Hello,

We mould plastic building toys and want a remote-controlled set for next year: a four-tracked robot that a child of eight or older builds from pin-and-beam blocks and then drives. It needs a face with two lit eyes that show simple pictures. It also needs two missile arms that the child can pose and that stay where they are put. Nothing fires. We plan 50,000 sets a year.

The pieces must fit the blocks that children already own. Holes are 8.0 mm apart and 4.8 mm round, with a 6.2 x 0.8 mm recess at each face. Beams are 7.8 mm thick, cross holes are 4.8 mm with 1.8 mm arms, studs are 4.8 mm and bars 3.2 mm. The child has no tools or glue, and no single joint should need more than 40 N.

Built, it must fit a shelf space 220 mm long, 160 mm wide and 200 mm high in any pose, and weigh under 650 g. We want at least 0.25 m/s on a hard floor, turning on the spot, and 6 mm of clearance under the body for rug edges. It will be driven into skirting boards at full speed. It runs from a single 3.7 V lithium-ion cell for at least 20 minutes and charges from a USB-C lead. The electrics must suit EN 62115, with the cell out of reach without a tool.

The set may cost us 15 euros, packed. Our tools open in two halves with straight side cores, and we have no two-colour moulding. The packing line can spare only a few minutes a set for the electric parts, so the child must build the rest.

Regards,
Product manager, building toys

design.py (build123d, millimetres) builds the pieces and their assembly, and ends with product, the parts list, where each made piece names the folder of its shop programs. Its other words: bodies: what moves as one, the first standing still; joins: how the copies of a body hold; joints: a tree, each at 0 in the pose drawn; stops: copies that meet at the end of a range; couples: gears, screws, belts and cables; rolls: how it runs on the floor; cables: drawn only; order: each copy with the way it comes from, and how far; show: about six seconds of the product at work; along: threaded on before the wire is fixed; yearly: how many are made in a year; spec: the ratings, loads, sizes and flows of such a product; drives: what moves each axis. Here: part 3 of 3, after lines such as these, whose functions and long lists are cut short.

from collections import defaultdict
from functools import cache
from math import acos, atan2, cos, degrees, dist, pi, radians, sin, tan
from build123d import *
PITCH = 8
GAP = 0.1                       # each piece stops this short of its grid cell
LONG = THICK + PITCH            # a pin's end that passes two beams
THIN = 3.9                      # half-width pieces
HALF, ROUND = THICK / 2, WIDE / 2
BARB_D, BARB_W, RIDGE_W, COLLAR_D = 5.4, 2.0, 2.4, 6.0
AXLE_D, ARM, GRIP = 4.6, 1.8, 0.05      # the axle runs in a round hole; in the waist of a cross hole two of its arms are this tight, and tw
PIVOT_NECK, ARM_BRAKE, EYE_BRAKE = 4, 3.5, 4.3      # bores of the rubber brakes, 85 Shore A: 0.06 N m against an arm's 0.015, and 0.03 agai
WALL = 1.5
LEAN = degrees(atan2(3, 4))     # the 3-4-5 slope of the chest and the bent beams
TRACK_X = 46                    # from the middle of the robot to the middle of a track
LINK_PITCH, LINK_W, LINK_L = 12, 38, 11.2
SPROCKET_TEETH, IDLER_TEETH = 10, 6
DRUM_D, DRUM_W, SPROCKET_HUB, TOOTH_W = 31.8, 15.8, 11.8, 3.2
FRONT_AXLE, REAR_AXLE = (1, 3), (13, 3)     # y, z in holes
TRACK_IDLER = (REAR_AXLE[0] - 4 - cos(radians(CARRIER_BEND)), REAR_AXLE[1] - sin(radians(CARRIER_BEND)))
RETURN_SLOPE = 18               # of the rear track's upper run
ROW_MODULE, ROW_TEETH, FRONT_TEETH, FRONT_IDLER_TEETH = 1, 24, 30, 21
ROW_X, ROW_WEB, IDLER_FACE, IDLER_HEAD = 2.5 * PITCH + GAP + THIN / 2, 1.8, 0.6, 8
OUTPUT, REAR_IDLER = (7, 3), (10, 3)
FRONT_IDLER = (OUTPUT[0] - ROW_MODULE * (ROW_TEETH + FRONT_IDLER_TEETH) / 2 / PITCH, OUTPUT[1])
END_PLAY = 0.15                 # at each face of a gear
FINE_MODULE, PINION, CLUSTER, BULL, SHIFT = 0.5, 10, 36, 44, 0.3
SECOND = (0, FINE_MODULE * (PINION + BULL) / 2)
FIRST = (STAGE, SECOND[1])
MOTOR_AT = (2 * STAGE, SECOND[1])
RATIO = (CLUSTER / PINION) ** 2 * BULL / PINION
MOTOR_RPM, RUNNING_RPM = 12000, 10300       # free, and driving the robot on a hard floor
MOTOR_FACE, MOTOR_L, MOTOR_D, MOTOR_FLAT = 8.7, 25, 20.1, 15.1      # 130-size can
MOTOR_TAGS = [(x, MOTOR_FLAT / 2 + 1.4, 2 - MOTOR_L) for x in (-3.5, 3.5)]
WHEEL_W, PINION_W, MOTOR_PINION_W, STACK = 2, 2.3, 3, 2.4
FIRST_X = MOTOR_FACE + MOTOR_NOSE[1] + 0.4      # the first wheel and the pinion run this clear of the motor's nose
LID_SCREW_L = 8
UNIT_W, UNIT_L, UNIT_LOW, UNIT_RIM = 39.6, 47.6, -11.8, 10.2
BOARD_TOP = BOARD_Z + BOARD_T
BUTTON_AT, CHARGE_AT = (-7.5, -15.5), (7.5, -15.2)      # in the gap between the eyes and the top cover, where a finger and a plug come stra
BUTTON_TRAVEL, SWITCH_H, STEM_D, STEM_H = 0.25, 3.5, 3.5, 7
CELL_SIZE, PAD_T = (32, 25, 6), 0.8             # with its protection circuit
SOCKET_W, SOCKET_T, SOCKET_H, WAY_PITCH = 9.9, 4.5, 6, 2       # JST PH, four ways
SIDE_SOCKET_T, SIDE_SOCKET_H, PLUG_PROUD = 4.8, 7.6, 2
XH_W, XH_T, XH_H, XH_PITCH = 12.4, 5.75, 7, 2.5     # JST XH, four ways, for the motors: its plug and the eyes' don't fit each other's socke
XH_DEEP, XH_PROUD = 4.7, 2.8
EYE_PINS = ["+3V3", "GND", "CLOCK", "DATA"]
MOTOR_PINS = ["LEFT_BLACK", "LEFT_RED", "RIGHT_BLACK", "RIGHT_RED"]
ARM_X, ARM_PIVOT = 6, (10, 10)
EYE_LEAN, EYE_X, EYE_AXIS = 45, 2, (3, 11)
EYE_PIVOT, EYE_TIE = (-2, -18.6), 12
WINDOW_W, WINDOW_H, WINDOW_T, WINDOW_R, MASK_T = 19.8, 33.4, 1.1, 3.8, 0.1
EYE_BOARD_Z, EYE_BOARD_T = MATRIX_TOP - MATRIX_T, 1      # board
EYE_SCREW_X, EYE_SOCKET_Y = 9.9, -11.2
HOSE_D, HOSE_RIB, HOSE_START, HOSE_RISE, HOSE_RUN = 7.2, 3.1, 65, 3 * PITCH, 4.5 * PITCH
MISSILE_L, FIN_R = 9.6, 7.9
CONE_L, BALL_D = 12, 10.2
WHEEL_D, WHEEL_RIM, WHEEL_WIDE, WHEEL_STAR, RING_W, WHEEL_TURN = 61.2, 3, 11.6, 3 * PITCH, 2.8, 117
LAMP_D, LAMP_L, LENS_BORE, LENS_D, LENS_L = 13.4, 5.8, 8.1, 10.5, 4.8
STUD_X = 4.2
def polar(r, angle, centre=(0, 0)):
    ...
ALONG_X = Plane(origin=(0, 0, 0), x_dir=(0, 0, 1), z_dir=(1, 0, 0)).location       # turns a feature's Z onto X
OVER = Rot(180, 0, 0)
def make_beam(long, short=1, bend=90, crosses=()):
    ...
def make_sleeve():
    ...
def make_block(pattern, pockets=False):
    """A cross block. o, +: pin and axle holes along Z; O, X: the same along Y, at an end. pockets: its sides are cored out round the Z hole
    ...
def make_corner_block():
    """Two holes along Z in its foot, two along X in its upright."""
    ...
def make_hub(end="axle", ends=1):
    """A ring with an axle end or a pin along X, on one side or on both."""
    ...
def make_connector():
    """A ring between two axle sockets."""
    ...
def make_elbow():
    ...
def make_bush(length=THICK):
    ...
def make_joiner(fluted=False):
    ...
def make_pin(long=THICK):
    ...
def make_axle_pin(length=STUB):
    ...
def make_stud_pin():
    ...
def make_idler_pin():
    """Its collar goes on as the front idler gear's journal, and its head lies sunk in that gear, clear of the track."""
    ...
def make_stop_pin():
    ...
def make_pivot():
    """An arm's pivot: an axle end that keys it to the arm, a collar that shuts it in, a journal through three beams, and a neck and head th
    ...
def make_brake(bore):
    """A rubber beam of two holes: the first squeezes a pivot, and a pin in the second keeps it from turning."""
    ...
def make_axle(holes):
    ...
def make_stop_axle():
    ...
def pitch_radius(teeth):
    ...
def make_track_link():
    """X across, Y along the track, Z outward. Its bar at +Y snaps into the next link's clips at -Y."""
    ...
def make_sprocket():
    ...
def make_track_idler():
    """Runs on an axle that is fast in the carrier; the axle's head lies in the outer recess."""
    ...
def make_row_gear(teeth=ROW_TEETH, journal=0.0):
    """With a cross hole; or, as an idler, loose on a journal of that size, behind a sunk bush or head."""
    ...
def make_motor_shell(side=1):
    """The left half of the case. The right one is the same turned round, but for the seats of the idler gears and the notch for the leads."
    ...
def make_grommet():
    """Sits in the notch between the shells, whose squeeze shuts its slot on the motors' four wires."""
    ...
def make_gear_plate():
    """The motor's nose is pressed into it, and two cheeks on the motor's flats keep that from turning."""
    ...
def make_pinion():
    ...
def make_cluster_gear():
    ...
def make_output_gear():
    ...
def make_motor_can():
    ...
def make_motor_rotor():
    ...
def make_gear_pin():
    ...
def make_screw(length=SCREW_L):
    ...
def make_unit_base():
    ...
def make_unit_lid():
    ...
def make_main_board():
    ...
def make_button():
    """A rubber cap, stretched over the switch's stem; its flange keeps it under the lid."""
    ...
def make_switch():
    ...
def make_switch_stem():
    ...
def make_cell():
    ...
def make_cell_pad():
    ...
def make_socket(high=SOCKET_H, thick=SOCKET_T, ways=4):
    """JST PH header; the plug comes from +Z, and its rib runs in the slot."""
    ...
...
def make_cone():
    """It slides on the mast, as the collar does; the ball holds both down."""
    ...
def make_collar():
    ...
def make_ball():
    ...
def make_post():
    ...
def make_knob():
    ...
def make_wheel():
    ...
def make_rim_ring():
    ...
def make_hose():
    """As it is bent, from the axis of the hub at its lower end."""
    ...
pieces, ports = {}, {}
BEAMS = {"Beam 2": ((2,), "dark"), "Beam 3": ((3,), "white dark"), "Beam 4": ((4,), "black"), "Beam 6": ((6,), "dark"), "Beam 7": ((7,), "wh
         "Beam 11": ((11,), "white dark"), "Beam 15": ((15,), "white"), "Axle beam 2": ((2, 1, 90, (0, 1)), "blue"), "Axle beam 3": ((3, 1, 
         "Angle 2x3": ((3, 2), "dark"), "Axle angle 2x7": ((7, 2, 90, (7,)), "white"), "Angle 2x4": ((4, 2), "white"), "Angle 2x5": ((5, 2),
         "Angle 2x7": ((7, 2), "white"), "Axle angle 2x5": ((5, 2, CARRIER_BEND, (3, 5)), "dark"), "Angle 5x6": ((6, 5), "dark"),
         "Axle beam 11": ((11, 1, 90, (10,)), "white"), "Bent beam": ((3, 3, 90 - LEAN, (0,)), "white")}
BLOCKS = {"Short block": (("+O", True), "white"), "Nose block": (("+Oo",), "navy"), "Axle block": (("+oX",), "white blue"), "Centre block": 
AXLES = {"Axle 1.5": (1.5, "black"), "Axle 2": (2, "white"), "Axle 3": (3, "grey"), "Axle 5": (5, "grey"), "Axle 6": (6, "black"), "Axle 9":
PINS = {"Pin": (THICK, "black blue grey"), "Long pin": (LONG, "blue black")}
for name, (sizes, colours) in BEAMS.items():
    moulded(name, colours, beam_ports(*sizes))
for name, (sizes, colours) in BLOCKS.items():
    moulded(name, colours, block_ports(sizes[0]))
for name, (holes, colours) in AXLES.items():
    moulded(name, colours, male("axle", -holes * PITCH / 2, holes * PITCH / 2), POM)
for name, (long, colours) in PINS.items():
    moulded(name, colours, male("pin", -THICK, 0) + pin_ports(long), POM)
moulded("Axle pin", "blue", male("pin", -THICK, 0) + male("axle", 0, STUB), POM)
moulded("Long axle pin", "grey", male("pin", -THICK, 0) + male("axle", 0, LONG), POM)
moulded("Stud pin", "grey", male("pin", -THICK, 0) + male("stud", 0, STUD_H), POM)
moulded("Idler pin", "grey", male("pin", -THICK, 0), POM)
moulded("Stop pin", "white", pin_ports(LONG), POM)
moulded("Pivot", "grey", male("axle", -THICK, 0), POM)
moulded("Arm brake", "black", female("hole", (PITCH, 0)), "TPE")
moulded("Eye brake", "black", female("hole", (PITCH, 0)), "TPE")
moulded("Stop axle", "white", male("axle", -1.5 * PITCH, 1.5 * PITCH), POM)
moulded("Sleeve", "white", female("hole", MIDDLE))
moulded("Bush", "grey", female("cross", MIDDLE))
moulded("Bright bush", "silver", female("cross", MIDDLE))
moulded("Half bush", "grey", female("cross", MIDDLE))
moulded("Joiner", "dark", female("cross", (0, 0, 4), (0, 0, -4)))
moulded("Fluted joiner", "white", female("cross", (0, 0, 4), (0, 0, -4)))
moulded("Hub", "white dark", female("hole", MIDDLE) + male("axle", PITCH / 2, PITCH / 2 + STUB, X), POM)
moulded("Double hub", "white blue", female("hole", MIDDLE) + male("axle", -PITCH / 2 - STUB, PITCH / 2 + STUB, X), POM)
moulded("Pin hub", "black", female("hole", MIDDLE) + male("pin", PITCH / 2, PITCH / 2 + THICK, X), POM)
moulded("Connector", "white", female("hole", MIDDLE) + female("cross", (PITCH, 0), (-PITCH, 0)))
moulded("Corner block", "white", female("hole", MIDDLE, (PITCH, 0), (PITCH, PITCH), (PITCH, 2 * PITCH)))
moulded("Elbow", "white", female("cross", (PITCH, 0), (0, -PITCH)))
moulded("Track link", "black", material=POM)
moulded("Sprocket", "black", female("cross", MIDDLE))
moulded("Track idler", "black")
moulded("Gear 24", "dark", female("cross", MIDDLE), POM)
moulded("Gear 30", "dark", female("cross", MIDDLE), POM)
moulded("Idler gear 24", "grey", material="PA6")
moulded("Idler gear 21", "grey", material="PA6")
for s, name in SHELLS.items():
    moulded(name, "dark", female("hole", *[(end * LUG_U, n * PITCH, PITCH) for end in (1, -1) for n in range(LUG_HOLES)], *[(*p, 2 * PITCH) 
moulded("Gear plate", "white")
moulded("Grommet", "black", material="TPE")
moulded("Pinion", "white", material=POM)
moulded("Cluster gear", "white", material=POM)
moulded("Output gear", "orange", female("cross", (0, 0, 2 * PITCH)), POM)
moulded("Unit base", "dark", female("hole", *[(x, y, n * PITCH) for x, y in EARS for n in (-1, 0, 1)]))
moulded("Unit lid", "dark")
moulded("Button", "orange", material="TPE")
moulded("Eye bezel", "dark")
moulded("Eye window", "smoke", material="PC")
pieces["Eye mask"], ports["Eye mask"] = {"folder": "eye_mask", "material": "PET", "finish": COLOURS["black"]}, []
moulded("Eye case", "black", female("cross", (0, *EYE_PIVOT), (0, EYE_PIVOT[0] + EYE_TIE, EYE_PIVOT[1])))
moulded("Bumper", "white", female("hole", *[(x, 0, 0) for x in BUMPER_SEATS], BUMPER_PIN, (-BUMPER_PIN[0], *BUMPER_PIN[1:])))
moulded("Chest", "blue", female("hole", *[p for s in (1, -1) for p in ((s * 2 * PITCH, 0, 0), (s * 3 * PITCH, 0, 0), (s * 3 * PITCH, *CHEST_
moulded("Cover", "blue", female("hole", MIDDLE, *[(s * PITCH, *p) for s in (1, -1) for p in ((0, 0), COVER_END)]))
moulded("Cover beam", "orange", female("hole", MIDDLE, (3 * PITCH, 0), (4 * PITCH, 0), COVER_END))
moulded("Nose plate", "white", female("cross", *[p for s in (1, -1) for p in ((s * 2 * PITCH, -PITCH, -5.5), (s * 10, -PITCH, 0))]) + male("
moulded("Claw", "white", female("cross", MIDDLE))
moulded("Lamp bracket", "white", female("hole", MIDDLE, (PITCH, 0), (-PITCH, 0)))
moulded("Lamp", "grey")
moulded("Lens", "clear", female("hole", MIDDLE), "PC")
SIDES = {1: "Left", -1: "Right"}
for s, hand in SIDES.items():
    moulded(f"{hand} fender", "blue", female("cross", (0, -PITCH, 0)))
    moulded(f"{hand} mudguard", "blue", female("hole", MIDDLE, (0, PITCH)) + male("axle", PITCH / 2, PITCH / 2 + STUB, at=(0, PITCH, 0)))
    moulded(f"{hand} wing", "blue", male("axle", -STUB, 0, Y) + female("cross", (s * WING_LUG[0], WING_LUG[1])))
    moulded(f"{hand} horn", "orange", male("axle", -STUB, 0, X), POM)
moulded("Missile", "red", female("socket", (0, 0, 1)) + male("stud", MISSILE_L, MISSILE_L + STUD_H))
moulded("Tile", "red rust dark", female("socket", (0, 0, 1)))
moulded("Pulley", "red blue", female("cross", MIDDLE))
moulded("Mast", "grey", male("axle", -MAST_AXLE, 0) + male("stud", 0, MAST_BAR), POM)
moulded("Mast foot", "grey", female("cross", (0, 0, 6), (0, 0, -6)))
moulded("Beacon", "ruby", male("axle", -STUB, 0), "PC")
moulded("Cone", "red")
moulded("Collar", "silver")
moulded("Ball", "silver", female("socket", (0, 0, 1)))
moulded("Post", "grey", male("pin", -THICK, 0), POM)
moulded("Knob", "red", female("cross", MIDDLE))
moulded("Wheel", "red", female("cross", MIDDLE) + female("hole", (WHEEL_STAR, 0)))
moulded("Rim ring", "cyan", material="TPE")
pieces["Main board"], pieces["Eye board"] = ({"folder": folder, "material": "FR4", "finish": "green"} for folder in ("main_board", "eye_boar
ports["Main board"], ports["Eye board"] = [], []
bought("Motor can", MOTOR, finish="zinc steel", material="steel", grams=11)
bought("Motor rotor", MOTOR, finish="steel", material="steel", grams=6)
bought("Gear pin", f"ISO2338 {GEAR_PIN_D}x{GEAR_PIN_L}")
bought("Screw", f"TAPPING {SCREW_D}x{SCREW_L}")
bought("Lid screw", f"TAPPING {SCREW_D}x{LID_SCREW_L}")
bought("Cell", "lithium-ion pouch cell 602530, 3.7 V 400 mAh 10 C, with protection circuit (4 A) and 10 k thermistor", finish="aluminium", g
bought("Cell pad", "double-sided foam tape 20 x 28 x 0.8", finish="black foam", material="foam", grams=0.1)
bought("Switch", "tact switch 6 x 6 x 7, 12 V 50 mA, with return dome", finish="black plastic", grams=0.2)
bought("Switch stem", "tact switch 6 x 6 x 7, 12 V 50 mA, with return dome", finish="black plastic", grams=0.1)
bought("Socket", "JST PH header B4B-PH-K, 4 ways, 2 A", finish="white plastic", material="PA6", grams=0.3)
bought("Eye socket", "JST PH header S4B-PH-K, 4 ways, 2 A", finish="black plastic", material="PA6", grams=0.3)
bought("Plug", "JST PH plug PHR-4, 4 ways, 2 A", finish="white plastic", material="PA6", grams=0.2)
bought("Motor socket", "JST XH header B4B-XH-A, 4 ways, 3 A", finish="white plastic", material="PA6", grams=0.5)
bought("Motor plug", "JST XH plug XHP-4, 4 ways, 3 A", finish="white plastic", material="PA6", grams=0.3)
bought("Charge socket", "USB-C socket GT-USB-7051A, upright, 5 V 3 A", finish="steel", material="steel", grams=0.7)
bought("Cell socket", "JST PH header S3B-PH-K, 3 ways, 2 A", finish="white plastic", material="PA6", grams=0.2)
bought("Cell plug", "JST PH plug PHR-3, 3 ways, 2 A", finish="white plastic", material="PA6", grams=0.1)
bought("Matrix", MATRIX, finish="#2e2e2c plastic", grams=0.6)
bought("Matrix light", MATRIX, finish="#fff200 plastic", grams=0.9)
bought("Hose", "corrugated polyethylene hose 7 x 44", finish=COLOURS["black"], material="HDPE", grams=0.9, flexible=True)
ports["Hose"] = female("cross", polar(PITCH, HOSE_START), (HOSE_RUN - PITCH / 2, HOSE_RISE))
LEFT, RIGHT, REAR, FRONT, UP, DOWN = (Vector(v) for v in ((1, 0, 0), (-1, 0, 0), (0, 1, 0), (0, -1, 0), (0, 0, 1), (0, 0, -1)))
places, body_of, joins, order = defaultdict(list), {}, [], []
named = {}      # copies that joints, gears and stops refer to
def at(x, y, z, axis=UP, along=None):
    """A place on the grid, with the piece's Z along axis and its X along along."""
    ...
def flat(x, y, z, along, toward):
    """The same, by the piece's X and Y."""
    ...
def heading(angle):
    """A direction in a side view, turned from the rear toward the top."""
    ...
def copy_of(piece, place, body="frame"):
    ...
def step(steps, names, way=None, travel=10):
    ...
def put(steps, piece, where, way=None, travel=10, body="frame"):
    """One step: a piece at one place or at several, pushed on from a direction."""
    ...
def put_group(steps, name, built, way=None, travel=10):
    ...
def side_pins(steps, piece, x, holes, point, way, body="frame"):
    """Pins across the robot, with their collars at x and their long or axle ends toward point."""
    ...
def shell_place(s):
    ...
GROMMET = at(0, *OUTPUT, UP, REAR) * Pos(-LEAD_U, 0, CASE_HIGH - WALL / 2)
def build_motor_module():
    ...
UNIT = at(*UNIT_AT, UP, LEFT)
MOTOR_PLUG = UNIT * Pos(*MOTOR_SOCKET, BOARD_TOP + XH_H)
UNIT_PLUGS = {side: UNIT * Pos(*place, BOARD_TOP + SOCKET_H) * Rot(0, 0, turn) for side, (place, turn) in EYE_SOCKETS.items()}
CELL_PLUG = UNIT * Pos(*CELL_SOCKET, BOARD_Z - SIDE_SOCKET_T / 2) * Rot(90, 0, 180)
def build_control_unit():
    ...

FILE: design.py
def build_chassis(steps):
    # Bent beams at both ends of the motor module carry the axles
    put_group(steps, "motor module", build_motor_module())
    for y, end in ((2, FRONT), (12, REAR)):
        put(steps, "Angle 2x5", flat(0, y, 7, DOWN, end), end, 12)
    for s, hand in SIDES.items():
        out = LEFT * s
        side_pins(steps, "Long pin blue", s * 1.5, [(y, z + (s < 0)) for y in (2, 12) for z in (3, 5)], -out, out)
        for (y, z), end in ((FRONT_AXLE, "front"), (REAR_AXLE, "rear")):
            axle = []
            put(axle, "Axle 6", at(s * 3, y, z, out), body=f"{hand} {end} wheel")
            put(axle, "Bush", at(s, y, z, out), -out, 14, f"{hand} {end} wheel")
            put_group(steps, f"{hand} {end} axle", axle, out, 14)
        put(steps, "Angle 3x5", flat(s * 2, 2, 7, DOWN, FRONT), out, 38)
        put(steps, "Angle 2x5", flat(s * 2, 12, 7, DOWN, REAR), out, 38)
        if s > 0:
            brace = []
            put(brace, "Hub dark", at(0, -1, 3, LEFT, FRONT))
            put(brace, "Long pin blue", at(0.5, -1, 3, RIGHT), LEFT, 17)
            for t in SIDES:
                put(brace, "Beam 2", at(t, -1, 3, LEFT, REAR), LEFT * t)
                side_pins(brace, "Pin black", t * 1.5, [(0, 3)], LEFT, LEFT * t)
            put_group(steps, "bumper brace", brace, RIGHT)
    for s, hand in SIDES.items():
        out, x = LEFT * s, s * ROW_X / PITCH
        put(steps, "Axle 1.5", at(s * 2.25, *OUTPUT, out), out, body=f"{hand} output")
        side_pins(steps, "Long axle pin", s * 2.5, [REAR_IDLER], out, out)
        for key, hole in (("output", OUTPUT), ("rear wheel", REAR_AXLE)):
            named[s, key] = put(steps, "Gear 24", at(x, *hole, out), out, 30, f"{hand} {key}")
        named[s, "front wheel"] = put(steps, "Gear 30", at(x, *FRONT_AXLE, out, UP), out, 30, f"{hand} front wheel")
        idler = []
        put(idler, "Idler pin", at(s * 2.5, *FRONT_IDLER, out))
        named[s, "front idler"] = put(idler, "Idler gear 21", at(x, *FRONT_IDLER, out, FRONT), -out, 14, f"{hand} front idler")
        put_group(steps, f"{hand} front idler gear", idler, out, 14)
        named[s, "rear idler"] = put(steps, "Idler gear 24", at(x, *REAR_IDLER, out, heading(180 / ROW_TEETH)), out, 18, f"{hand} rear idler")
        put(steps, "Half bush", at(x, *REAR_IDLER, out) * Pos(0, 0, IDLER_FACE + END_PLAY + THIN / 2), out, 16)
        put(steps, "Half bush", at(s * 3.255, *REAR_AXLE, out), out, 26, f"{hand} rear wheel")
        carrier, spindle = [], at(s * TRACK_X / PITCH, *TRACK_IDLER, out)
        put(carrier, "Stop axle", spindle * Pos(0, 0, SPROCKET_HUB / 2 + 2 * GAP - 1.5 * PITCH))
        named[s, "track idler"] = put(carrier, "Track idler", at(s * TRACK_X / PITCH, *TRACK_IDLER, out, heading(track_hinges()[2])), -out, 28, f"{hand} track idler")
        put(carrier, "Half bush", spindle * Pos(0, 0, -(SPROCKET_HUB + THIN) / 2 - END_PLAY), -out, 14)
        put(carrier, "Axle angle 2x5", flat(s * 4, *REAR_AXLE, FRONT, DOWN), -out)
        put_group(steps, f"{hand} idler carrier", carrier, out, 22)
        put(steps, "Half bush", at(s * 4.75, *REAR_AXLE, out), out, 14, f"{hand} rear wheel")
        for bush in (3.51, 4.5):
            put(steps, "Bush", at(s * bush, *FRONT_AXLE, out), out, 26, f"{hand} front wheel")


def meet(a, ra, b, rb):
    """The point ra from a and rb from b that lies left of the line from a to b."""
    d = dist(a, b)
    return polar(ra, degrees(atan2(b[1] - a[1], b[0] - a[0]) + acos((ra ** 2 + d ** 2 - rb ** 2) / (2 * ra * d))), a)


def track_hinges():
    """The hinge points (y, z) of the front and the rear track, clockwise in a view from the left, and how the idler is turned."""
    r, turn = pitch_radius(SPROCKET_TEETH), 360 / SPROCKET_TEETH
    front, rear, idler = ([v * PITCH for v in hole] for hole in (FRONT_AXLE, REAR_AXLE, TRACK_IDLER))
    loop = [polar(r, 90 + turn - n * turn, rear) for n in range(7)]
    loop += [(loop[-1][0] - n * LINK_PITCH, loop[-1][1]) for n in (1, 2, 3)]
    for _ in range(2):
        loop.append(meet(loop[-1], LINK_PITCH, idler, pitch_radius(IDLER_TEETH)))
    upper = polar(-LINK_PITCH, RETURN_SLOPE, loop[0])
    loop += [meet(loop[-1], LINK_PITCH, upper, LINK_PITCH), upper]
    return [polar(r, 90 - n * turn, front) for n in range(SPROCKET_TEETH)], loop, degrees(atan2(loop[10][1] - idler[1], loop[10][0] - idler[0])) + 180 / IDLER_TEETH


def build_tracks(steps):
    front, rear, _ = track_hinges()
    for s, hand in SIDES.items():
        out, x = LEFT * s, s * TRACK_X / PITCH
        for end, hole, hinges, body in (("front", FRONT_AXLE, front, f"{hand} front wheel"), ("rear", REAR_AXLE, rear, "frame")):
            named[s, f"{end} sprocket"] = put(steps, "Sprocket", at(x, *hole, out), out, 18, f"{hand} {end} wheel")
            links = []
            for a, b in zip(hinges, hinges[1:] + hinges[:1]):
                middle = [(u + v) / 2 / PITCH for u, v in zip(a, b)]
                along = Vector(0, b[0] - a[0], b[1] - a[1]).normalized()
                links.append(put(steps, "Track link", flat(x, *middle, LEFT, along), LEFT.cross(along), 8, body))
            joins.extend([a, b, "snap"] for a, b in zip(links, links[1:] + links[:1]))
            named[s, f"{end} links"] = links


def build_nose():
    steps = []
    put(steps, "Nose plate", at(0, 0, 7, UP, LEFT))
    put(steps, "Tile rust", [at(0, 0, 7, UP, LEFT) * Pos(x, 0, 2.1) for x in (STUD_X, -STUD_X)], UP)
    put(steps, "Bush", at(0, -1, 7, LEFT), FRONT)
    put(steps, "Claw", [flat(s * 0.75, -1, 7, REAR, UP) for s in SIDES], FRONT, 14)
    put(steps, "Axle 3", at(0, -1, 7, LEFT), LEFT, 25)
    put(steps, "Axle 2", [at(s * 2, -1, 6.5) for s in SIDES], UP)
    put(steps, "Nose block", [at(s * 2, -1, 7, UP, REAR) for s in SIDES], UP)
    put(steps, "Pin blue", [at(s * 2, 1, 7.5) for s in SIDES], UP)
    named["chest"] = put(steps, "Chest", at(0, 1, 8, UP, LEFT), UP)
    return steps


def build_cover():
    steps = []
    put(steps, "Cover", at(0, 7, 12, UP, LEFT))
    put(steps, "Post", at(0, 7, 12.5), UP)
    for s in SIDES:
        out = LEFT * s
        side_pins(steps, "Pin black", s * 1.5, [(7, 12)], out, out)
        side_pins(steps, "Long pin black", s * 1.5, [(11, 13)], out, out)
        put(steps, "Cover beam", flat(s * 2, 7, 12, REAR, UP), out, 17)
        put(steps, "Hub dark", at(s * 3, 11, 13, out, FRONT), out)
        side_pins(steps, "Pin black", s * 2.5, [(11, 12)], out, out)
        side_pins(steps, "Long pin blue", s * 2.5, [(10, 12)], out, out)
        put(steps, "Angle 2x3", flat(s * 3, 10, 10, UP, REAR), out, 17)
        side_pins(steps, "Long pin blue", s * 3.5, [(10, 11)], -out, out)
        named[s, "brake"] = put(steps, "Arm brake", at(s * 2, *ARM_PIVOT, out, UP), -out, 9)
    return steps


def build_wheel_stand():
    steps = []
    named["hanger"] = put(steps, "Centre block dark", at(0, 15, 10, REAR, UP))
    side_pins(steps, "Long pin blue", 0.5, [(15, 10), (15, 12)], RIGHT, LEFT)
    for s in SIDES:
        put(steps, "Angle 5x6", flat(s, 15, 12, DOWN, FRONT), LEFT * s)
    return steps


def build_frame(steps):
    # Rails along both sides tie the chassis, the control unit and the nose together
    put_group(steps, "control unit", build_control_unit(), UP, 12)
    joins.append([put(steps, "Motor plug", MOTOR_PLUG, UP), named["motor socket"], "press"])
    put_group(steps, "nose", build_nose(), FRONT, 20)
    put_group(steps, "wheel stand", build_wheel_stand(), UP, 26)
    for s in SIDES:
        out = LEFT * s
        side_pins(steps, "Long pin blue", s * 2.5, [(11, 7), (12, 7)], -out, out)
        side_pins(steps, "Long pin blue", s * 2.5, [(0, 7), (4, 9)], out, out)
        side_pins(steps, "Pin black", s * 2.5, [(2, 7), (11, 9)], out, out)
        put(steps, "Beam 15", at(s * 3, 0, 7, out, REAR), out, 17)
        put(steps, "Beam 11 dark", at(s * 3, 4, 9, out, REAR), out, 17)
        side_pins(steps, "Pin black", s * 3.5, [(1, 8), (1 + CHEST_END[0] / PITCH, 8 + CHEST_END[1] / PITCH), (10, 7), (10, 9)], out, out)
        side_pins(steps, "Long pin blue", s * 3.5, [(3, 7), (6, 7), (7, 9), (8, 9), (13, 7), (14, 7), (13, 9), (14, 9)], out, out)
        put(steps, "Beam 9 white", at(s * 4, 0, 7, out, REAR), out, 17)
        named[s, "post"] = put(steps, "Angle 2x7", flat(s * 4, 10, 7, UP, FRONT), out)
        if s > 0:
            put_group(steps, "top cover", build_cover(), RIGHT)
        put(steps, "Angle 2x4", flat(s * 4, 1, 8, heading(LEAN), heading(LEAN - 90)), out)
        put(steps, "Angle 2x3", flat(s * 4, 8, 9, FRONT, UP), out, 17)
        put(steps, "Beam 7 dark", at(s * 4, 11, 7, out, REAR), out, 17)
        put(steps, "Beam 2", at(s * 4, 13, 9, out, REAR), out, 17)
        put(steps, "Beam 7 white", at(s * 5, 3, 7, out, REAR), out)
        put(steps, "Beam 9 white", at(s * 5, 3, 9, out, REAR), out)
        side_pins(steps, "Pin black", s * 3.5, [(15, 7)], out, -out)
        side_pins(steps, "Long pin blue", s * 3.5, [(17, 7)], out, -out)
        steps.append({"put": [copy_of("Beam 3 dark", at(s * 3, 15, 7, out, REAR))], "path": [list(-out * PITCH), list(REAR * 40)]})
        put(steps, "Beam 4", at(s * 5, 17, 7, out, DOWN), out)
        side_pins(steps, "Pin black", s * 5.5, [(7, 7), (9, 7)], out, out)
        put(steps, "Bent beam", flat(s * 6, 7 - 2 * sin(radians(LEAN)), 7 - 2 * cos(radians(LEAN)), heading(90 - LEAN), heading(-LEAN)), out)


def build_antenna(s):
    steps, foot = [], at(s * 4, 14, 11.5)
    put(steps, "Hub dark", at(s * 4, 14, 11, LEFT, UP))
    put(steps, "Mast foot", foot * Pos(0, 0, MAST_FOOT / 2 + GAP), UP)
    top = foot * Pos(0, 0, 3 * PITCH)
    put(steps, "Mast", top, UP, 14)
    put(steps, "Pulley red" if s > 0 else "Pulley blue", top * Pos(0, 0, -THIN / 2), UP, 28)
    put(steps, "Cone", top, UP, 24)
    put(steps, "Collar", top * Pos(0, 0, CONE_L + THIN / 2), UP, 12)
    put(steps, "Ball", top * Pos(0, 0, CONE_L + THIN), UP)
    return steps


def build_beacon_bracket():
    steps = []
    put(steps, "Beam 2", at(-4, 14, 10, LEFT))
    side_pins(steps, "Pin black", -4.5, [(14, 10), (15, 10)], RIGHT, RIGHT)
    return steps


def build_beacon():
    steps = []
    put(steps, "Hub dark", at(-5, 15, 10, LEFT, UP))
    put(steps, "Joiner", at(-5, 15, 11.5), UP)
    put(steps, "Beacon", at(-5, 15, 12.5), UP)
    return steps


def build_rear(steps):
    bar, wheel, spindle, turn = [], [], [], Vector(cos(radians(WHEEL_TURN)), 0, sin(radians(WHEEL_TURN)))
    put(bar, "Double hub blue", at(0, 12, 13, REAR))
    for s in SIDES:
        put(bar, "Connector", at(s * 2, 12, 13, REAR), LEFT * s)
        put(bar, "Double hub white", at(s * 4, 12, 13, REAR), LEFT * s)
    put(bar, "Pin grey", [at(s * 4, 12.5, 13, REAR) for s in SIDES], REAR)
    put(bar, "Beam 9 white", at(-4, 13, 13, REAR), REAR)
    for s, hand in SIDES.items():
        out = LEFT * s
        named[s, "bar post"] = put(steps, "Axle angle 2x7", flat(s * 5, 13, 7, UP, FRONT), out)
        if s > 0:
            put_group(steps, "crossbar", bar, RIGHT)
        put(steps, "Beam 6", at(s * 5, 14, 7, out, UP), out)
        side_pins(steps, "Pin black", s * 4.5, [(14, 11)], -out, -out)
        put_group(steps, f"{hand} antenna", build_antenna(s), -out)
        if s < 0:                                                       # a beacon behind the right antenna
            put_group(steps, "beacon bracket", build_beacon_bracket(), -out)
            put_group(steps, "beacon", build_beacon(), out)
        side_pins(steps, "Axle pin", s * 5.5, [(14, 12)], out, out)
        named[s, "knob"] = put(steps, "Knob", at(s * 6, 14, 12, out, heading(-45 * s)), out)
    hub = at(0, 17, 11, REAR, turn)
    rim = put(wheel, "Wheel", hub, body="wheel")
    for end in (1, -1):
        joins.append([put(wheel, "Rim ring", hub * Pos(0, 0, end * (WHEEL_WIDE - RING_W) / 2), REAR * end, body="wheel"), rim, "press"])
    put(wheel, "Long pin black", hub * Pos(WHEEL_STAR, 0, PITCH / 2), REAR, body="wheel")
    for n in (1, 2):
        put(wheel, "Sleeve", hub * Pos(WHEEL_STAR, 0, n * PITCH), REAR, 17, "wheel")
    named["wheel pin"] = put(spindle, "Long axle pin", at(0, 15.5, 11, REAR, turn), body="wheel")
    put(spindle, "Bush", at(0, 16, 11, REAR, turn), REAR, 17, "wheel")
    put_group(wheel, "wheel spindle", spindle, FRONT)
    put_group(steps, "rear wheel", wheel, REAR)


def eye_place(s):
    return flat(s * EYE_X, *EYE_AXIS, LEFT, heading(90 - EYE_LEAN)) * Pos(0, -EYE_PIVOT[0], -EYE_PIVOT[1])


EYE_PLUG = Pos(0, EYE_SOCKET_Y, EYE_BOARD_Z + SIDE_SOCKET_T / 2) * Rot(90, 0, 0)


def build_eye(s):
    steps, board, here, face = [], [], eye_place(s), heading(180 - EYE_LEAN)
    bezel = put(steps, "Eye bezel", here, body="eyes")
    mask = put(steps, "Eye mask", here * Pos(0, 0, -WINDOW_T - MASK_T), face, body="eyes")
    window = put(steps, "Eye window", here, face, body="eyes")
    pcb = put(board, "Eye board", here * Pos(0, 0, EYE_BOARD_Z - EYE_BOARD_T), body="eyes")
    matrix = [copy_of(part, here * Pos(0, 0, EYE_BOARD_Z), "eyes") for part in ("Matrix", "Matrix light")]
    step(board, matrix, face)
    socket = put(board, "Eye socket", here * EYE_PLUG, face, body="eyes")
    put_group(steps, f"{SIDES[s]} eye board", board, -face)
    named[s, "eye"] = put(steps, "Eye case", here, -face, body="eyes")
    put(steps, "Screw", [here * Pos(x, 0, EYE_BOARD_Z - EYE_BOARD_T - 1.2) * OVER for x in (EYE_SCREW_X, -EYE_SCREW_X)], -face, 12, "eyes")
    plug = put(steps, "Plug", here * EYE_PLUG * Pos(0, 0, SIDE_SOCKET_H), -heading(90 - EYE_LEAN), body="eyes")
    # The mask sticks by its own adhesive: glue
    joins.extend([[mask, bezel, "glue"], [window, mask, "glue"], [matrix[0], pcb, "solder"], [socket, pcb, "solder"], [plug, socket, "press"]])
    if s > 0:
        named["eye tie"] = put(steps, "Axle 5", eye_place(0) * Pos(0, EYE_PIVOT[0] + EYE_TIE, EYE_PIVOT[1]) * ALONG_X, RIGHT, body="eyes")
    return steps


def build_top(steps):
    named["eye axle"] = put(steps, "Axle 5", eye_place(0) * Pos(0, *EYE_PIVOT) * ALONG_X, LEFT, 34, "eyes")      # through the stalks and their brake
    for s in SIDES:
        out = LEFT * s
        side_pins(steps, "Pin black", s * 3.5, [(6, 10)], -out, -out)
        steps.append({"put": [copy_of("Hub dark", at(s * 3, 6, 10, out, heading(HOSE_START)))], "path": [list(-out * PITCH), [0, -6, 4], [0, 0, 40]]})
        steps.append({"put": [copy_of("Hose", flat(s * 3, 6, 10, REAR, UP))], "in_place": "threaded"})     # bent by hand and pushed on two axle ends
    for s, hand in SIDES.items():
        put_group(steps, f"{hand} eye", build_eye(s), LEFT * s, 40)
    plugs = [copy_of("Plug", place) for place in UNIT_PLUGS.values()]
    steps.append({"put": plugs, "path": [list(UP * 9), list(FRONT * 5), list(UP * 50)]})
    joins.extend([plug, socket, "press"] for plug, socket in zip(plugs, named["sockets"]))


def build_bumper():
    steps = []
    put(steps, "Bumper", at(0, -3, 5, UP, LEFT))
    put(steps, "Pin blue", [at(x, -3, 4.5) for x in (-4, -2, 2, 4)], DOWN)
    put(steps, "Axle pin", at(0, -3, 4.5, DOWN), DOWN)
    put(steps, "Elbow", flat(0, -3, 3, REAR, DOWN), DOWN)
    put(steps, "Lamp bracket", [at(s * 3, -3, 4, UP, LEFT) for s in SIDES], DOWN)
    pins = put(steps, "Pin black", [at(s * 3, -3.5, 4, FRONT) for s in SIDES], FRONT)
    lamps = put(steps, "Lamp", [at(s * 3, -4, 4, FRONT) for s in SIDES], FRONT)
    put(steps, "Lens", [at(s * 3, -4, 4, FRONT) * Pos(0, 0, LAMP_L - HALF) for s in SIDES], FRONT)
    joins.extend([pin, lamp, "press"] for pin, lamp in zip(pins, lamps))
    return steps

def build_front(steps):
    for s, hand in SIDES.items():
        out, stay, fender = LEFT * s, [], []
        put(stay, "Elbow", flat(s * 5, -1, 9, REAR, UP))
        put(stay, "Hub white", at(s * 5, -1, 7, out, UP), DOWN)
        put(stay, "Axle pin", at(s * 5, 0.5, 9, FRONT), REAR)
        put(stay, "Corner block", flat(s * 5, 0, 7, REAR, UP), REAR)
        put(stay, "Pin black", at(s * 5, 1.5, 8, REAR), REAR)
        put(stay, "Centre block white", at(s * 5, 2, 7, REAR, UP), REAR)
        put(stay, "Pin hub", at(s * 4, -1, 7, out, FRONT), -out)
        put(stay, "Stop pin", at(s * 3.5, -1, 7, out), -out, 17)
        side_pins(steps, "Long pin blue", s * 4.5, [(1, 7), (2, 7)], out, out)
        put_group(steps, f"{hand} bumper stay", stay, out, 40)
        put(steps, f"{hand} mudguard", at(s * 6, 1, 7, UP, LEFT), out)
        named[s, "rest"] = put(steps, "Fluted joiner", at(s * 6, 2, 8.5), UP)
        side_pins(steps, "Long pin black", s * 5.5, [(0, 7)], out, out)
        put(fender, "Hub white", at(s * 6, 0, 7, out, FRONT))
        put(fender, f"{hand} fender", at(s * 6, 0, 7, UP, LEFT), FRONT)
        put_group(steps, f"{hand} fender", fender, out, 17)
        put(steps, "Sleeve", at(s * 7, 0, 7, out), out)
    put_group(steps, "bumper", build_bumper(), FRONT, 20)


def build_wings(steps):
    for s, hand in SIDES.items():
        out, wing, lamp, hanger = LEFT * s, [], [], []
        put(lamp, "Axle block blue", at(s * 6, 4, 7, REAR, UP))
        put(lamp, "Stud pin", at(s * 6, 3.5, 8, FRONT), FRONT)
        put(lamp, "Tile dark", at(s * 6, 3.5, 8, FRONT), FRONT)
        put(lamp, "Axle pin", at(s * 5.5, 4, 9, out), -out)
        put_group(steps, f"{hand} side lamp", lamp, out)
        put(wing, "Axle 9", at(s * 6, 9, 8, REAR))
        put(hanger, "Axle beam 2", at(s * 6, 7, 8, REAR, UP))
        put(hanger, "Hub white", at(s * 6, 6, 9, out, REAR), FRONT)
        put_group(wing, f"{hand} wing hanger", hanger, FRONT, 26)
        put(wing, "Axle beam 3", at(s * 6, 6, 8, REAR, out), FRONT, 18)
        put(wing, "Bright bush", at(s * 6, 5, 8, REAR), FRONT)
        for y in (8, 9):
            put(wing, "Bright bush", at(s * 6, y, 8, REAR), REAR, 50)
        put(wing, "Short block", at(s * 6, 11, 8, REAR, UP), REAR, 26)
        put(wing, f"{hand} wing", at(s * 8, 6.5, 8, UP, LEFT), REAR)
        put(wing, f"{hand} horn", at(s * 7, 5.5, 8, UP, FRONT), FRONT)
        side_pins(steps, "Pin black", s * 5.5, [(6, 9), (11, 9)], out, out)
        put_group(steps, f"{hand} wing", wing, out)


def build_arm_wall(name, x, outer, body):
    """One side of an arm: a beam with a row of connectors above it and another below."""
    steps, muzzle, shade = [], [], "white" if outer else "dark"
    put(steps, "Beam 9 blue" if outer else "Beam 9 white", at(x, 1, 11, UP, REAR), body=body)
    put(steps, "Long pin blue", [at(x, y, 11.5, DOWN) for y in (1, 3, 5, 7)], UP, 17, body)
    put(muzzle, "Axle block white", at(x, 0, 12, UP, REAR), body=body)
    put(muzzle, f"Hub {shade}", at(x, 0, 11, REAR, UP), DOWN, body=body)
    put_group(steps, f"{name} muzzle", muzzle, UP)
    put(steps, f"Centre block {shade}", at(x, 0, 10, UP, REAR), DOWN, body=body)
    for z, way in ((12, UP), (10, DOWN)):
        row = []
        put(row, "Connector", at(x, 5, z, UP, REAR), body=body)
        put(row, "Hub white", at(x, 3, z, UP, REAR), FRONT, body=body)
        put(row, "Hub white", at(x, 7, z, UP, FRONT), REAR, body=body)
        put_group(steps, f"{name} row {z}", row, way)
    tail = []
    put(tail, "Short block", at(x, 8, 12, UP, REAR), body=body)
    named[name, "tail"] = put(tail, "Stop axle", at(x, 8, 11), UP, 25, body)
    put_group(steps, f"{name} tail", tail, UP, 17)
    put(steps, "Short block", at(x, 8, 10, UP, REAR), DOWN, body=body)
    put(steps, "Stud pin", at(x, -0.5, 11, FRONT), FRONT, body=body)
    put(steps, "Missile", at(x, -0.5, 11, FRONT), FRONT, body=body)
    put(steps, "Tile red", at(x, -0.5, 11, FRONT) * Pos(0, 0, MISSILE_L), FRONT, body=body)
    return steps


def build_arms(steps):
    for s, hand in SIDES.items():
        out, arm, body = LEFT * s, [], f"{hand} arm"
        named[s, "arm beam"] = put(arm, "Axle beam 11", at(s * ARM_X, 0, 10, out, REAR), body=body)
        side_pins(arm, "Long pin blue", s * (ARM_X - 0.5), [(0, 10), (2, 10), (9, 10)], out, -out, body)
        put_group(arm, f"{hand} inner wall", build_arm_wall(f"{hand} inner", s * (ARM_X - 1), False, body), -out)
        named[s, "pivot"] = put(arm, "Pivot", at(s * (ARM_X - 0.5), *ARM_PIVOT, -out), -out, body=body)
        put(arm, "Beam 3 white", at(s * (ARM_X - 1), 10, 10, out, UP), -out, 35, body)
        side_pins(arm, "Long pin blue", s * (ARM_X - 0.5), [(9, 12), (10, 12), (10, 11)], out, out, body)
        put(arm, "Beam 9 blue", at(s * ARM_X, 2, 11, out, REAR), out, 17, body)
        put(arm, "Beam 11 white", at(s * ARM_X, 0, 12, out, REAR), out, 17, body)
        put_group(arm, f"{hand} outer wall", build_arm_wall(f"{hand} outer", s * (ARM_X + 1), True, body), out)
        put(arm, "Beam 3 white", at(s * (ARM_X + 1), 10, 10, out, UP), out, body=body)
        put(arm, "Stop axle", at(s * ARM_X, 2, 12, out, UP), out, 25, body)
        put(arm, "Stud pin", at(s * (ARM_X + 1.5), *ARM_PIVOT, out), out, body=body)
        put_group(steps, f"{hand} arm", arm, out, 27)


# The arms go on while the rear is open, so that a finger backs each rubber brake as the pivot is pushed through it
for build in (build_chassis, build_tracks, build_frame, build_top, build_front, build_arms, build_rear, build_wings):
    build(order)


def plugged():
    """A join wherever a pin, axle or stud of one copy passes through a hole of another on the same body."""
    fits = {("pin", "hole"): "snap", ("ridge", "hole"): "press", ("axle", "cross"): "press", ("stud", "socket"): "press"}
    world = lambda place, p: tuple(p.transform(Matrix(place.wrapped.Transformation())))
    males, females = [], defaultdict(list)
    for piece, where in places.items():
        for n, place in enumerate(where, 1):
            for kind, start, end in ports[piece]:
                if end is None:
                    females[body_of[f"{piece}-{n}"]].append((f"{piece}-{n}", kind, world(place, start)))
                else:
                    males.append((f"{piece}-{n}", kind, world(place, start), world(place, end)))
    found = {(name, other, fits[kind, hole]) for name, kind, a, b in males for other, hole, p in females[body_of[name]]
             if (kind, hole) in fits and other != name and dist(a, p) + dist(p, b) < dist(a, b) + 0.01}
    return [list(join) for join in sorted(found)]


def copies(piece, shape):
    return [place * shape for place in places[piece]]


@cache
def shape_of(name):
    """The beam, block, axle or pin of that name."""
    if name in BEAMS:
        return make_beam(*BEAMS[name][0])
    if name in BLOCKS:
        return make_block(*BLOCKS[name][0])
    return make_axle(AXLES[name][0]) if name in AXLES else make_pin(PINS[name][0])


if __name__ == "__main__":
    assembly = Compound(children=[
        *copies("Beam 2", shape_of("Beam 2")),  # Beam 2
        *copies("Beam 3 white", shape_of("Beam 3")),  # Beam 3 white
        *copies("Beam 3 dark", shape_of("Beam 3")),  # Beam 3 dark
        *copies("Beam 4", shape_of("Beam 4")),  # Beam 4
        *copies("Beam 6", shape_of("Beam 6")),  # Beam 6
        *copies("Beam 7 white", shape_of("Beam 7")),  # Beam 7 white
        *copies("Beam 7 dark", shape_of("Beam 7")),  # Beam 7 dark
        *copies("Beam 9 white", shape_of("Beam 9")),  # Beam 9 white
        *copies("Beam 9 blue", shape_of("Beam 9")),  # Beam 9 blue
        *copies("Beam 11 white", shape_of("Beam 11")),  # Beam 11 white
        *copies("Beam 11 dark", shape_of("Beam 11")),  # Beam 11 dark
        *copies("Beam 15", shape_of("Beam 15")),  # Beam 15
        *copies("Axle beam 2", shape_of("Axle beam 2")),  # Axle beam 2
        *copies("Axle beam 3", shape_of("Axle beam 3")),  # Axle beam 3
        *copies("Angle 2x3", shape_of("Angle 2x3")),  # Angle 2x3
        *copies("Axle angle 2x7", shape_of("Axle angle 2x7")),  # Axle angle 2x7
        *copies("Angle 2x4", shape_of("Angle 2x4")),  # Angle 2x4
        *copies("Angle 2x5", shape_of("Angle 2x5")),  # Angle 2x5
        *copies("Angle 3x5", shape_of("Angle 3x5")),  # Angle 3x5
        *copies("Angle 2x7", shape_of("Angle 2x7")),  # Angle 2x7
        *copies("Axle angle 2x5", shape_of("Axle angle 2x5")),  # Axle angle 2x5
        *copies("Angle 5x6", shape_of("Angle 5x6")),  # Angle 5x6
        *copies("Axle beam 11", shape_of("Axle beam 11")),  # Axle beam 11
        *copies("Bent beam", shape_of("Bent beam")),  # Bent beam
        *copies("Short block", shape_of("Short block")),  # Short block
        *copies("Nose block", shape_of("Nose block")),  # Nose block
        *copies("Axle block white", shape_of("Axle block")),  # Axle block white
        *copies("Axle block blue", shape_of("Axle block")),  # Axle block blue
        *copies("Centre block white", shape_of("Centre block")),  # Centre block white
        *copies("Centre block dark", shape_of("Centre block")),  # Centre block dark
        *copies("Axle 1.5", shape_of("Axle 1.5")),  # Axle 1.5
        *copies("Axle 2", shape_of("Axle 2")),  # Axle 2
        *copies("Axle 3", shape_of("Axle 3")),  # Axle 3
        *copies("Axle 5", shape_of("Axle 5")),  # Axle 5
        *copies("Axle 6", shape_of("Axle 6")),  # Axle 6
        *copies("Axle 9", shape_of("Axle 9")),  # Axle 9
        *copies("Pin black", shape_of("Pin")),  # Pin black
        *copies("Pin blue", shape_of("Pin")),  # Pin blue
        *copies("Pin grey", shape_of("Pin")),  # Pin grey
        *copies("Long pin blue", shape_of("Long pin")),  # Long pin blue
        *copies("Long pin black", shape_of("Long pin")),  # Long pin black
        *copies("Axle pin", make_axle_pin()),  # Axle pin
        *copies("Long axle pin", make_axle_pin(LONG)),  # Long axle pin
        *copies("Stud pin", make_stud_pin()),  # Stud pin
        *copies("Idler pin", make_idler_pin()),  # Idler pin
        *copies("Stop pin", make_stop_pin()),  # Stop pin
        *copies("Pivot", make_pivot()),  # Pivot
        *copies("Arm brake", make_brake(ARM_BRAKE)),  # Arm brake
        *copies("Eye brake", make_brake(EYE_BRAKE)),  # Eye brake
        *copies("Stop axle", make_stop_axle()),  # Stop axle
        *copies("Sleeve", make_sleeve()),  # Sleeve
        *copies("Bush", make_bush()),  # Bush
        *copies("Bright bush", make_bush()),  # Bright bush
        *copies("Half bush", make_bush(THIN)),  # Half bush
        *copies("Joiner", make_joiner()),  # Joiner
        *copies("Fluted joiner", make_joiner(fluted=True)),  # Fluted joiner
        *copies("Hub white", make_hub()),  # Hub white
        *copies("Hub dark", make_hub()),  # Hub dark
        *copies("Double hub white", make_hub(ends=2)),  # Double hub white
        *copies("Double hub blue", make_hub(ends=2)),  # Double hub blue
        *copies("Pin hub", make_hub("pin")),  # Pin hub
        *copies("Connector", make_connector()),  # Connector
        *copies("Corner block", make_corner_block()),  # Corner block
        *copies("Elbow", make_elbow()),  # Elbow
        *copies("Track link", make_track_link()),  # Track link
        *copies("Sprocket", make_sprocket()),  # Sprocket
        *copies("Track idler", make_track_idler()),  # Track idler
        *copies("Gear 24", make_row_gear()),  # Gear 24
        *copies("Gear 30", make_row_gear(FRONT_TEETH)),  # Gear 30
        *copies("Idler gear 24", make_row_gear(ROW_TEETH, AXLE_D)),  # Idler gear 24
        *copies("Idler gear 21", make_row_gear(FRONT_IDLER_TEETH, COLLAR_D)),  # Idler gear 21
        *copies("Motor shell", make_motor_shell()),  # Motor shell
        *copies("Right motor shell", make_motor_shell(-1)),  # Right motor shell
        *copies("Gear plate", make_gear_plate()),  # Gear plate
        *copies("Grommet", make_grommet()),  # Grommet
        *copies("Pinion", make_pinion()),  # Pinion
        *copies("Cluster gear", make_cluster_gear()),  # Cluster gear
        *copies("Output gear", make_output_gear()),  # Output gear
        *copies("Unit base", make_unit_base()),  # Unit base
        *copies("Unit lid", make_unit_lid()),  # Unit lid
        *copies("Button", make_button()),  # Button
        *copies("Eye bezel", make_eye_bezel()),  # Eye bezel
        *copies("Eye window", make_eye_window()),  # Eye window
        *copies("Eye mask", make_eye_mask()),  # Eye mask
        *copies("Eye case", make_eye_case()),  # Eye case
        *copies("Bumper", make_bumper()),  # Bumper
        *copies("Chest", make_chest()),  # Chest
        *copies("Cover", make_cover()),  # Cover
        *copies("Cover beam", make_cover_beam()),  # Cover beam
        *copies("Nose plate", make_nose_plate()),  # Nose plate
        *copies("Claw", make_claw()),  # Claw
        *copies("Lamp bracket", make_lamp_bracket()),  # Lamp bracket
        *copies("Lamp", make_lamp()),  # Lamp
        *copies("Lens", make_lens()),  # Lens
        *copies("Left fender", make_fender()),  # Left fender
        *copies("Left mudguard", make_mudguard()),  # Left mudguard
        *copies("Left wing", make_wing()),  # Left wing
        *copies("Left horn", make_horn()),  # Left horn
        *copies("Right fender", make_fender(-1)),  # Right fender
        *copies("Right mudguard", make_mudguard(-1)),  # Right mudguard
        *copies("Right wing", make_wing(-1)),  # Right wing
        *copies("Right horn", make_horn(-1)),  # Right horn
        *copies("Missile", make_missile()),  # Missile
        *copies("Tile red", make_tile()),  # Tile red
        *copies("Tile rust", make_tile()),  # Tile rust
        *copies("Tile dark", make_tile()),  # Tile dark
        *copies("Pulley red", make_pulley()),  # Pulley red
        *copies("Pulley blue", make_pulley()),  # Pulley blue
        *copies("Mast", make_mast()),  # Mast
        *copies("Mast foot", make_mast_foot()),  # Mast foot
        *copies("Beacon", make_beacon()),  # Beacon
        *copies("Cone", make_cone()),  # Cone
        *copies("Collar", make_collar()),  # Collar
        *copies("Ball", make_ball()),  # Ball
        *copies("Post", make_post()),  # Post
        *copies("Knob", make_knob()),  # Knob
        *copies("Wheel", make_wheel()),  # Wheel
        *copies("Rim ring", make_rim_ring()),  # Rim ring
        *copies("Main board", make_main_board()),  # Main board
        *copies("Eye board", make_eye_board()),  # Eye board
        *copies("Motor can", make_motor_can()),  # Motor can
        *copies("Motor rotor", make_motor_rotor()),  # Motor rotor
        *copies("Gear pin", make_gear_pin()),  # Gear pin
        *copies("Screw", make_screw()),  # Screw
        *copies("Lid screw", make_screw(LID_SCREW_L)),  # Lid screw
        *copies("Cell", make_cell()),  # Cell
        *copies("Cell pad", make_cell_pad()),  # Cell pad
        *copies("Switch", make_switch()),  # Switch
        *copies("Switch stem", make_switch_stem()),  # Switch stem
        *copies("Socket", make_socket()),  # Socket
        *copies("Eye socket", make_socket(SIDE_SOCKET_H, SIDE_SOCKET_T)),  # Eye socket
        *copies("Plug", make_plug()),  # Plug
        *copies("Motor socket", make_motor_socket()),  # Motor socket
        *copies("Motor plug", make_motor_plug()),  # Motor plug
        *copies("Charge socket", make_charge_socket()),  # Charge socket
        *copies("Cell socket", make_socket(SIDE_SOCKET_H, SIDE_SOCKET_T, 3)),  # Cell socket
        *copies("Cell plug", make_plug(3)),  # Cell plug
        *copies("Matrix", make_matrix()),  # Matrix
        *copies("Matrix light", make_matrix_light()),  # Matrix light
        *copies("Hose", make_hose()),  # Hose
    ])


# ---------------------------------------------------------------- the product
def point(x, y, z):
    return [x * PITCH, y * PITCH, z * PITCH]


def hinge(body, where, axis=(1, 0, 0), **more):
    return {"name": body, "type": "hinge", "on": "frame", "moves": body, "at": list(where), "axis": list(axis), **more}


def spot(place, *p):
    return [round(v, 3) for v in (place * Pos(*p)).position]


ARM_RANGE, EYE_RANGE = [0, 68.5], [-20, 20]
WHEEL_SPEED = RUNNING_RPM / RATIO * ROW_TEETH / FRONT_TEETH * 6     # degrees a second at the front axle: 0.36 m/s on a hard floor
joints, couples, drives, stops = [], [], [], []
for s, hand in SIDES.items():
    here = shell_place(s)
    for key, hole in (("front wheel", FRONT_AXLE), ("front idler", FRONT_IDLER), ("output", OUTPUT), ("rear idler", REAR_IDLER), ("rear wheel", REAR_AXLE)):
        joints.append(hinge(f"{hand} {key}", point(s * ROW_X / PITCH, *hole)))
    joints.append(hinge(f"{hand} track idler", point(s * TRACK_X / PITCH, *TRACK_IDLER)))
    joints += [hinge(f"{hand} {key}", spot(here, *p, FIRST_X + STACK)) for key, p in (("second stage", SECOND), ("first stage", FIRST), ("rotor", MOTOR_AT))]
    row = [("front wheel", FRONT_TEETH), ("front idler", FRONT_IDLER_TEETH), ("output", ROW_TEETH), ("rear idler", ROW_TEETH), ("rear wheel", ROW_TEETH)]
    couples += [{"follows": f"{hand} {b}", "drive": f"{hand} {a}", "ratio": -teeth / other, "between": [named[s, b], named[s, a]]} for (a, teeth), (b, other) in zip(row, row[1:])]
    couples += [{"follows": f"{hand} second stage", "drive": f"{hand} output", "ratio": -BULL / PINION, "between": [named[s, "second"], named[s, "bull"]]},
                {"follows": f"{hand} first stage", "drive": f"{hand} second stage", "ratio": -CLUSTER / PINION, "between": [named[s, "first"], named[s, "second"]]},
                {"follows": f"{hand} rotor", "drive": f"{hand} first stage", "ratio": -CLUSTER / PINION, "between": [named[s, "pinion"], named[s, "first"]]}]
    couples += [{"follows": f"{hand} track idler", "drive": f"{hand} rear wheel", "ratio": SPROCKET_TEETH / IDLER_TEETH, "between": [named[s, "track idler"], named[s, "rear sprocket"]], "belt": link}
                for link in named[s, "rear links"]]
    # The motor has 2.4 ohms and gives 2.7 mN m an ampere. Its bridge holds it to 0.91 A and 2.1 mN m, and it works at 0.38 A and 0.68 mN m;
    # the gears are 71:1 to the front axle, at 62 per cent. Both sprockets of a side share this torque; it is listed at the front one
    drives.append({"joint": f"{hand} front wheel", "by": [named[s, "can"], named[s, "rotor"]], "rated": 0.03, "peak": 0.09, "speed": round(WHEEL_SPEED), "brake": False})
    joints.append(hinge(f"{hand} arm", point(s * 5, *ARM_PIVOT), (-1, 0, 0), range=ARM_RANGE, holds_by=[named[s, "brake"], named[s, "pivot"]]))
    stops += [{"joint": f"{hand} arm", "at": end, "between": pair} for end, pair in zip(ARM_RANGE, ([named[s, "arm beam"], named[s, "rest"]], [named[f"{hand} inner", "tail"], named[s, "bar post"]]))]
stops += [{"joint": "eyes", "at": end, "between": pair} for end, pair in zip(EYE_RANGE, ([named["eye tie"], named[1, "stalk"]], [named[1, "eye"], named["chest"]]))]
joints += [hinge("eyes", point(0, *EYE_AXIS), range=EYE_RANGE, holds_by=[named["eye brake"], named["eye axle"]]),
           hinge("wheel", point(0, 15, 11), (0, 1, 0), holds_by=[named["wheel pin"], named["hanger"]]),
           {"name": "button", "type": "slide", "on": "frame", "moves": "button", "at": spot(UNIT, *BUTTON_AT, BOARD_TOP + 2), "axis": [0, 0, -1], "range": [0, BUTTON_TRAVEL],
            "holds_by": [named["switch"], named["stem"]]}]


def wire(d, colour, *through):
    return {"d": d, "finish": f"{colour} plastic", "through": [[body, [round(v, 2) for v in p], [round(v, 3) for v in way.normalized()]] for body, p, way in through]}


def on_unit(*p):
    return Vector(spot(UNIT, *p))


def pin_way(pins, net, pitch=WAY_PITCH):
    """Where that net's pin lies along its socket's own X."""
    return (pins.index(net) - (len(pins) - 1) / 2) * pitch


CRIMP_DEEP = 1.9
EYE_WIRE, MOTOR_WIRE, CELL_WIRE = 1.4, 1, 1.1
cables = []
for s, hand in SIDES.items():
    for net in EYE_PINS:                                                # out of the eye, in a loop under it, and back over the chest to the same pin of the unit
        way, plug, leaving = pin_way(EYE_PINS, net), eye_place(s) * EYE_PLUG, heading(270 - EYE_LEAN)
        x, mouth = s * EYE_X * PITCH + way, Vector(spot(UNIT_PLUGS[s], way, 0, PLUG_PROUD - CRIMP_DEEP))
        cables.append(wire(EYE_WIRE, "black", ("eyes", spot(plug, way, 0, SIDE_SOCKET_H + PLUG_PROUD - CRIMP_DEEP), leaving), ("eyes", spot(plug, way, 0, SIDE_SOCKET_H + PLUG_PROUD + 2), leaving),
                           ("eyes", (x, 3.6, 74), REAR), ("frame", (x, 21, 80.4), heading(12)), ("frame", (x, 36, 83.5), heading(15)),
                           ("frame", (x, mouth.Y - 5.5, 84), REAR), ("frame", mouth + UP * 3, DOWN), ("frame", mouth, DOWN)))
    for colour, tag in zip(("red", "black"), MOTOR_TAGS):               # under the roof of the motor case, through its grommet, and up to the unit between button and charging socket
        net = f"{hand}_{colour}".upper()
        start, x = Vector(spot(shell_place(s) * Pos(*MOTOR_AT, MOTOR_FACE), *tag)), pin_way(MOTOR_PINS, net, MOTOR_WIRE)
        notch, mouth = GROMMET.position + LEFT * x, Vector(spot(MOTOR_PLUG, pin_way(MOTOR_PINS, net, XH_PITCH), 0, XH_PROUD - CRIMP_DEEP))
        run = [("frame", (x, start.Y - 8, start.Z), FRONT), ("frame", (x, notch.Y + 4, start.Z), FRONT)] if s > 0 else []
        cables.append(wire(MOTOR_WIRE, colour, ("frame", start, LEFT * s), *run, ("frame", notch - UP * 1.5, UP), ("frame", notch + UP * 2, UP),
                           ("frame", (x, notch.Y, mouth.Z - 1), UP), ("frame", (x * 1.2 - 0.5, notch.Y + 6, mouth.Z + 5), REAR), ("frame", on_unit(x * 1.4 - 1, BUTTON_AT[1] + 2, UNIT_RIM + 10), REAR),
                           ("frame", mouth + UP * 3, DOWN), ("frame", mouth, DOWN)))
for way, colour in zip((WAY_PITCH, 0, -WAY_PITCH), ("red", "yellow", "black")):     # from the cell's corner, back over it to its plug
    z, end, mouth = UNIT_LOW + WALL + PAD_T + CELL_SIZE[2] / 2, -CELL_SIZE[1] / 2, Vector(spot(CELL_PLUG, -way, 0, SIDE_SOCKET_H + PLUG_PROUD - CRIMP_DEEP))
    cables.append(wire(CELL_WIRE, colour, ("frame", on_unit(way - 12, end, z), FRONT), ("frame", on_unit(way - 9.5, end - 3.5, z + 3), UP), ("frame", on_unit(way - 8, end, z + 5.5), REAR),
                       ("frame", mouth + FRONT * 5, REAR), ("frame", mouth, REAR)))

bodies = {"frame": []}
for name, body in body_of.items():
    bodies.setdefault(body, []).append(name)

product = {
    "name": "Tracked building-block robot",
    "yearly": 50000,
    "pieces": pieces,
    "bodies": bodies,
    "joins": joins + plugged(),
    "joints": joints,
    "stops": stops,
    "couples": couples,
    "drives": drives,
    "rolls": {"along": [0, -1, 0], "wheels": [[f"{hand} front wheel", *named[s, "front links"]] for s, hand in SIDES.items()]},
    # Rails: VBAT 3.7 V from the cell (4 A) through its 2 A plug and a 2 A resettable fuse; VSW behind the power switch, 0.9 A running and 1.95 A stalled; +3V3, 0.6 A from the AP2112K on VSW;
    # VBUS 5 V from USB-C, of which the MCP73833 charges the cell with 0.2 A, switched on or off, unless its thermistor is too hot or too cold.
    # While VBUS is there it feeds the regulator in place of VSW, so that the controller's lamp shows the charging with the robot switched off too.
    # Power switch and stop: each press of the button turns a MAX16054 over, whose transistor cuts bridges, controller and eyes off the cell whatever the program does; off, 12 uA flow. The transistor turns on softly.
    # Motors: one bridge each of the HR8833, a DRV8833 type (from 2.7 V, 1.5 A, on VSW), by a red and a black wire to the motor plug. A 0.22 ohm shunt limits each to 0.91 A, starting, reversing or stalled.
    # The controller reads both shunts and the cell: it stops a motor that has drawn over 0.6 A for five seconds, and switches off under 3.2 V or when left alone. If it hangs, its watchdog lets the bridges sleep.
    # Eyes: +3V3, ground, clock and data by four black wires each; a controller on the eye board scans the matrix. Cell: plus, thermistor and minus, by its plug under the main board.
    "cables": cables,
    "order": order,
    "show": [{"light": True, "seconds": 0.5},
             {"move": {"roll": 150}, "seconds": 2},
             {"move": {"Left arm": 40, "Right arm": 40, "eyes": 12}, "seconds": 1.2},
             {"move": {"roll": 0, "wheel": 180}, "seconds": 1.5},
             {"move": {"Left arm": 0, "Right arm": 0, "eyes": 0}, "seconds": 1}],
    "spec": {"grams": 500, "volts": 3.7},
}
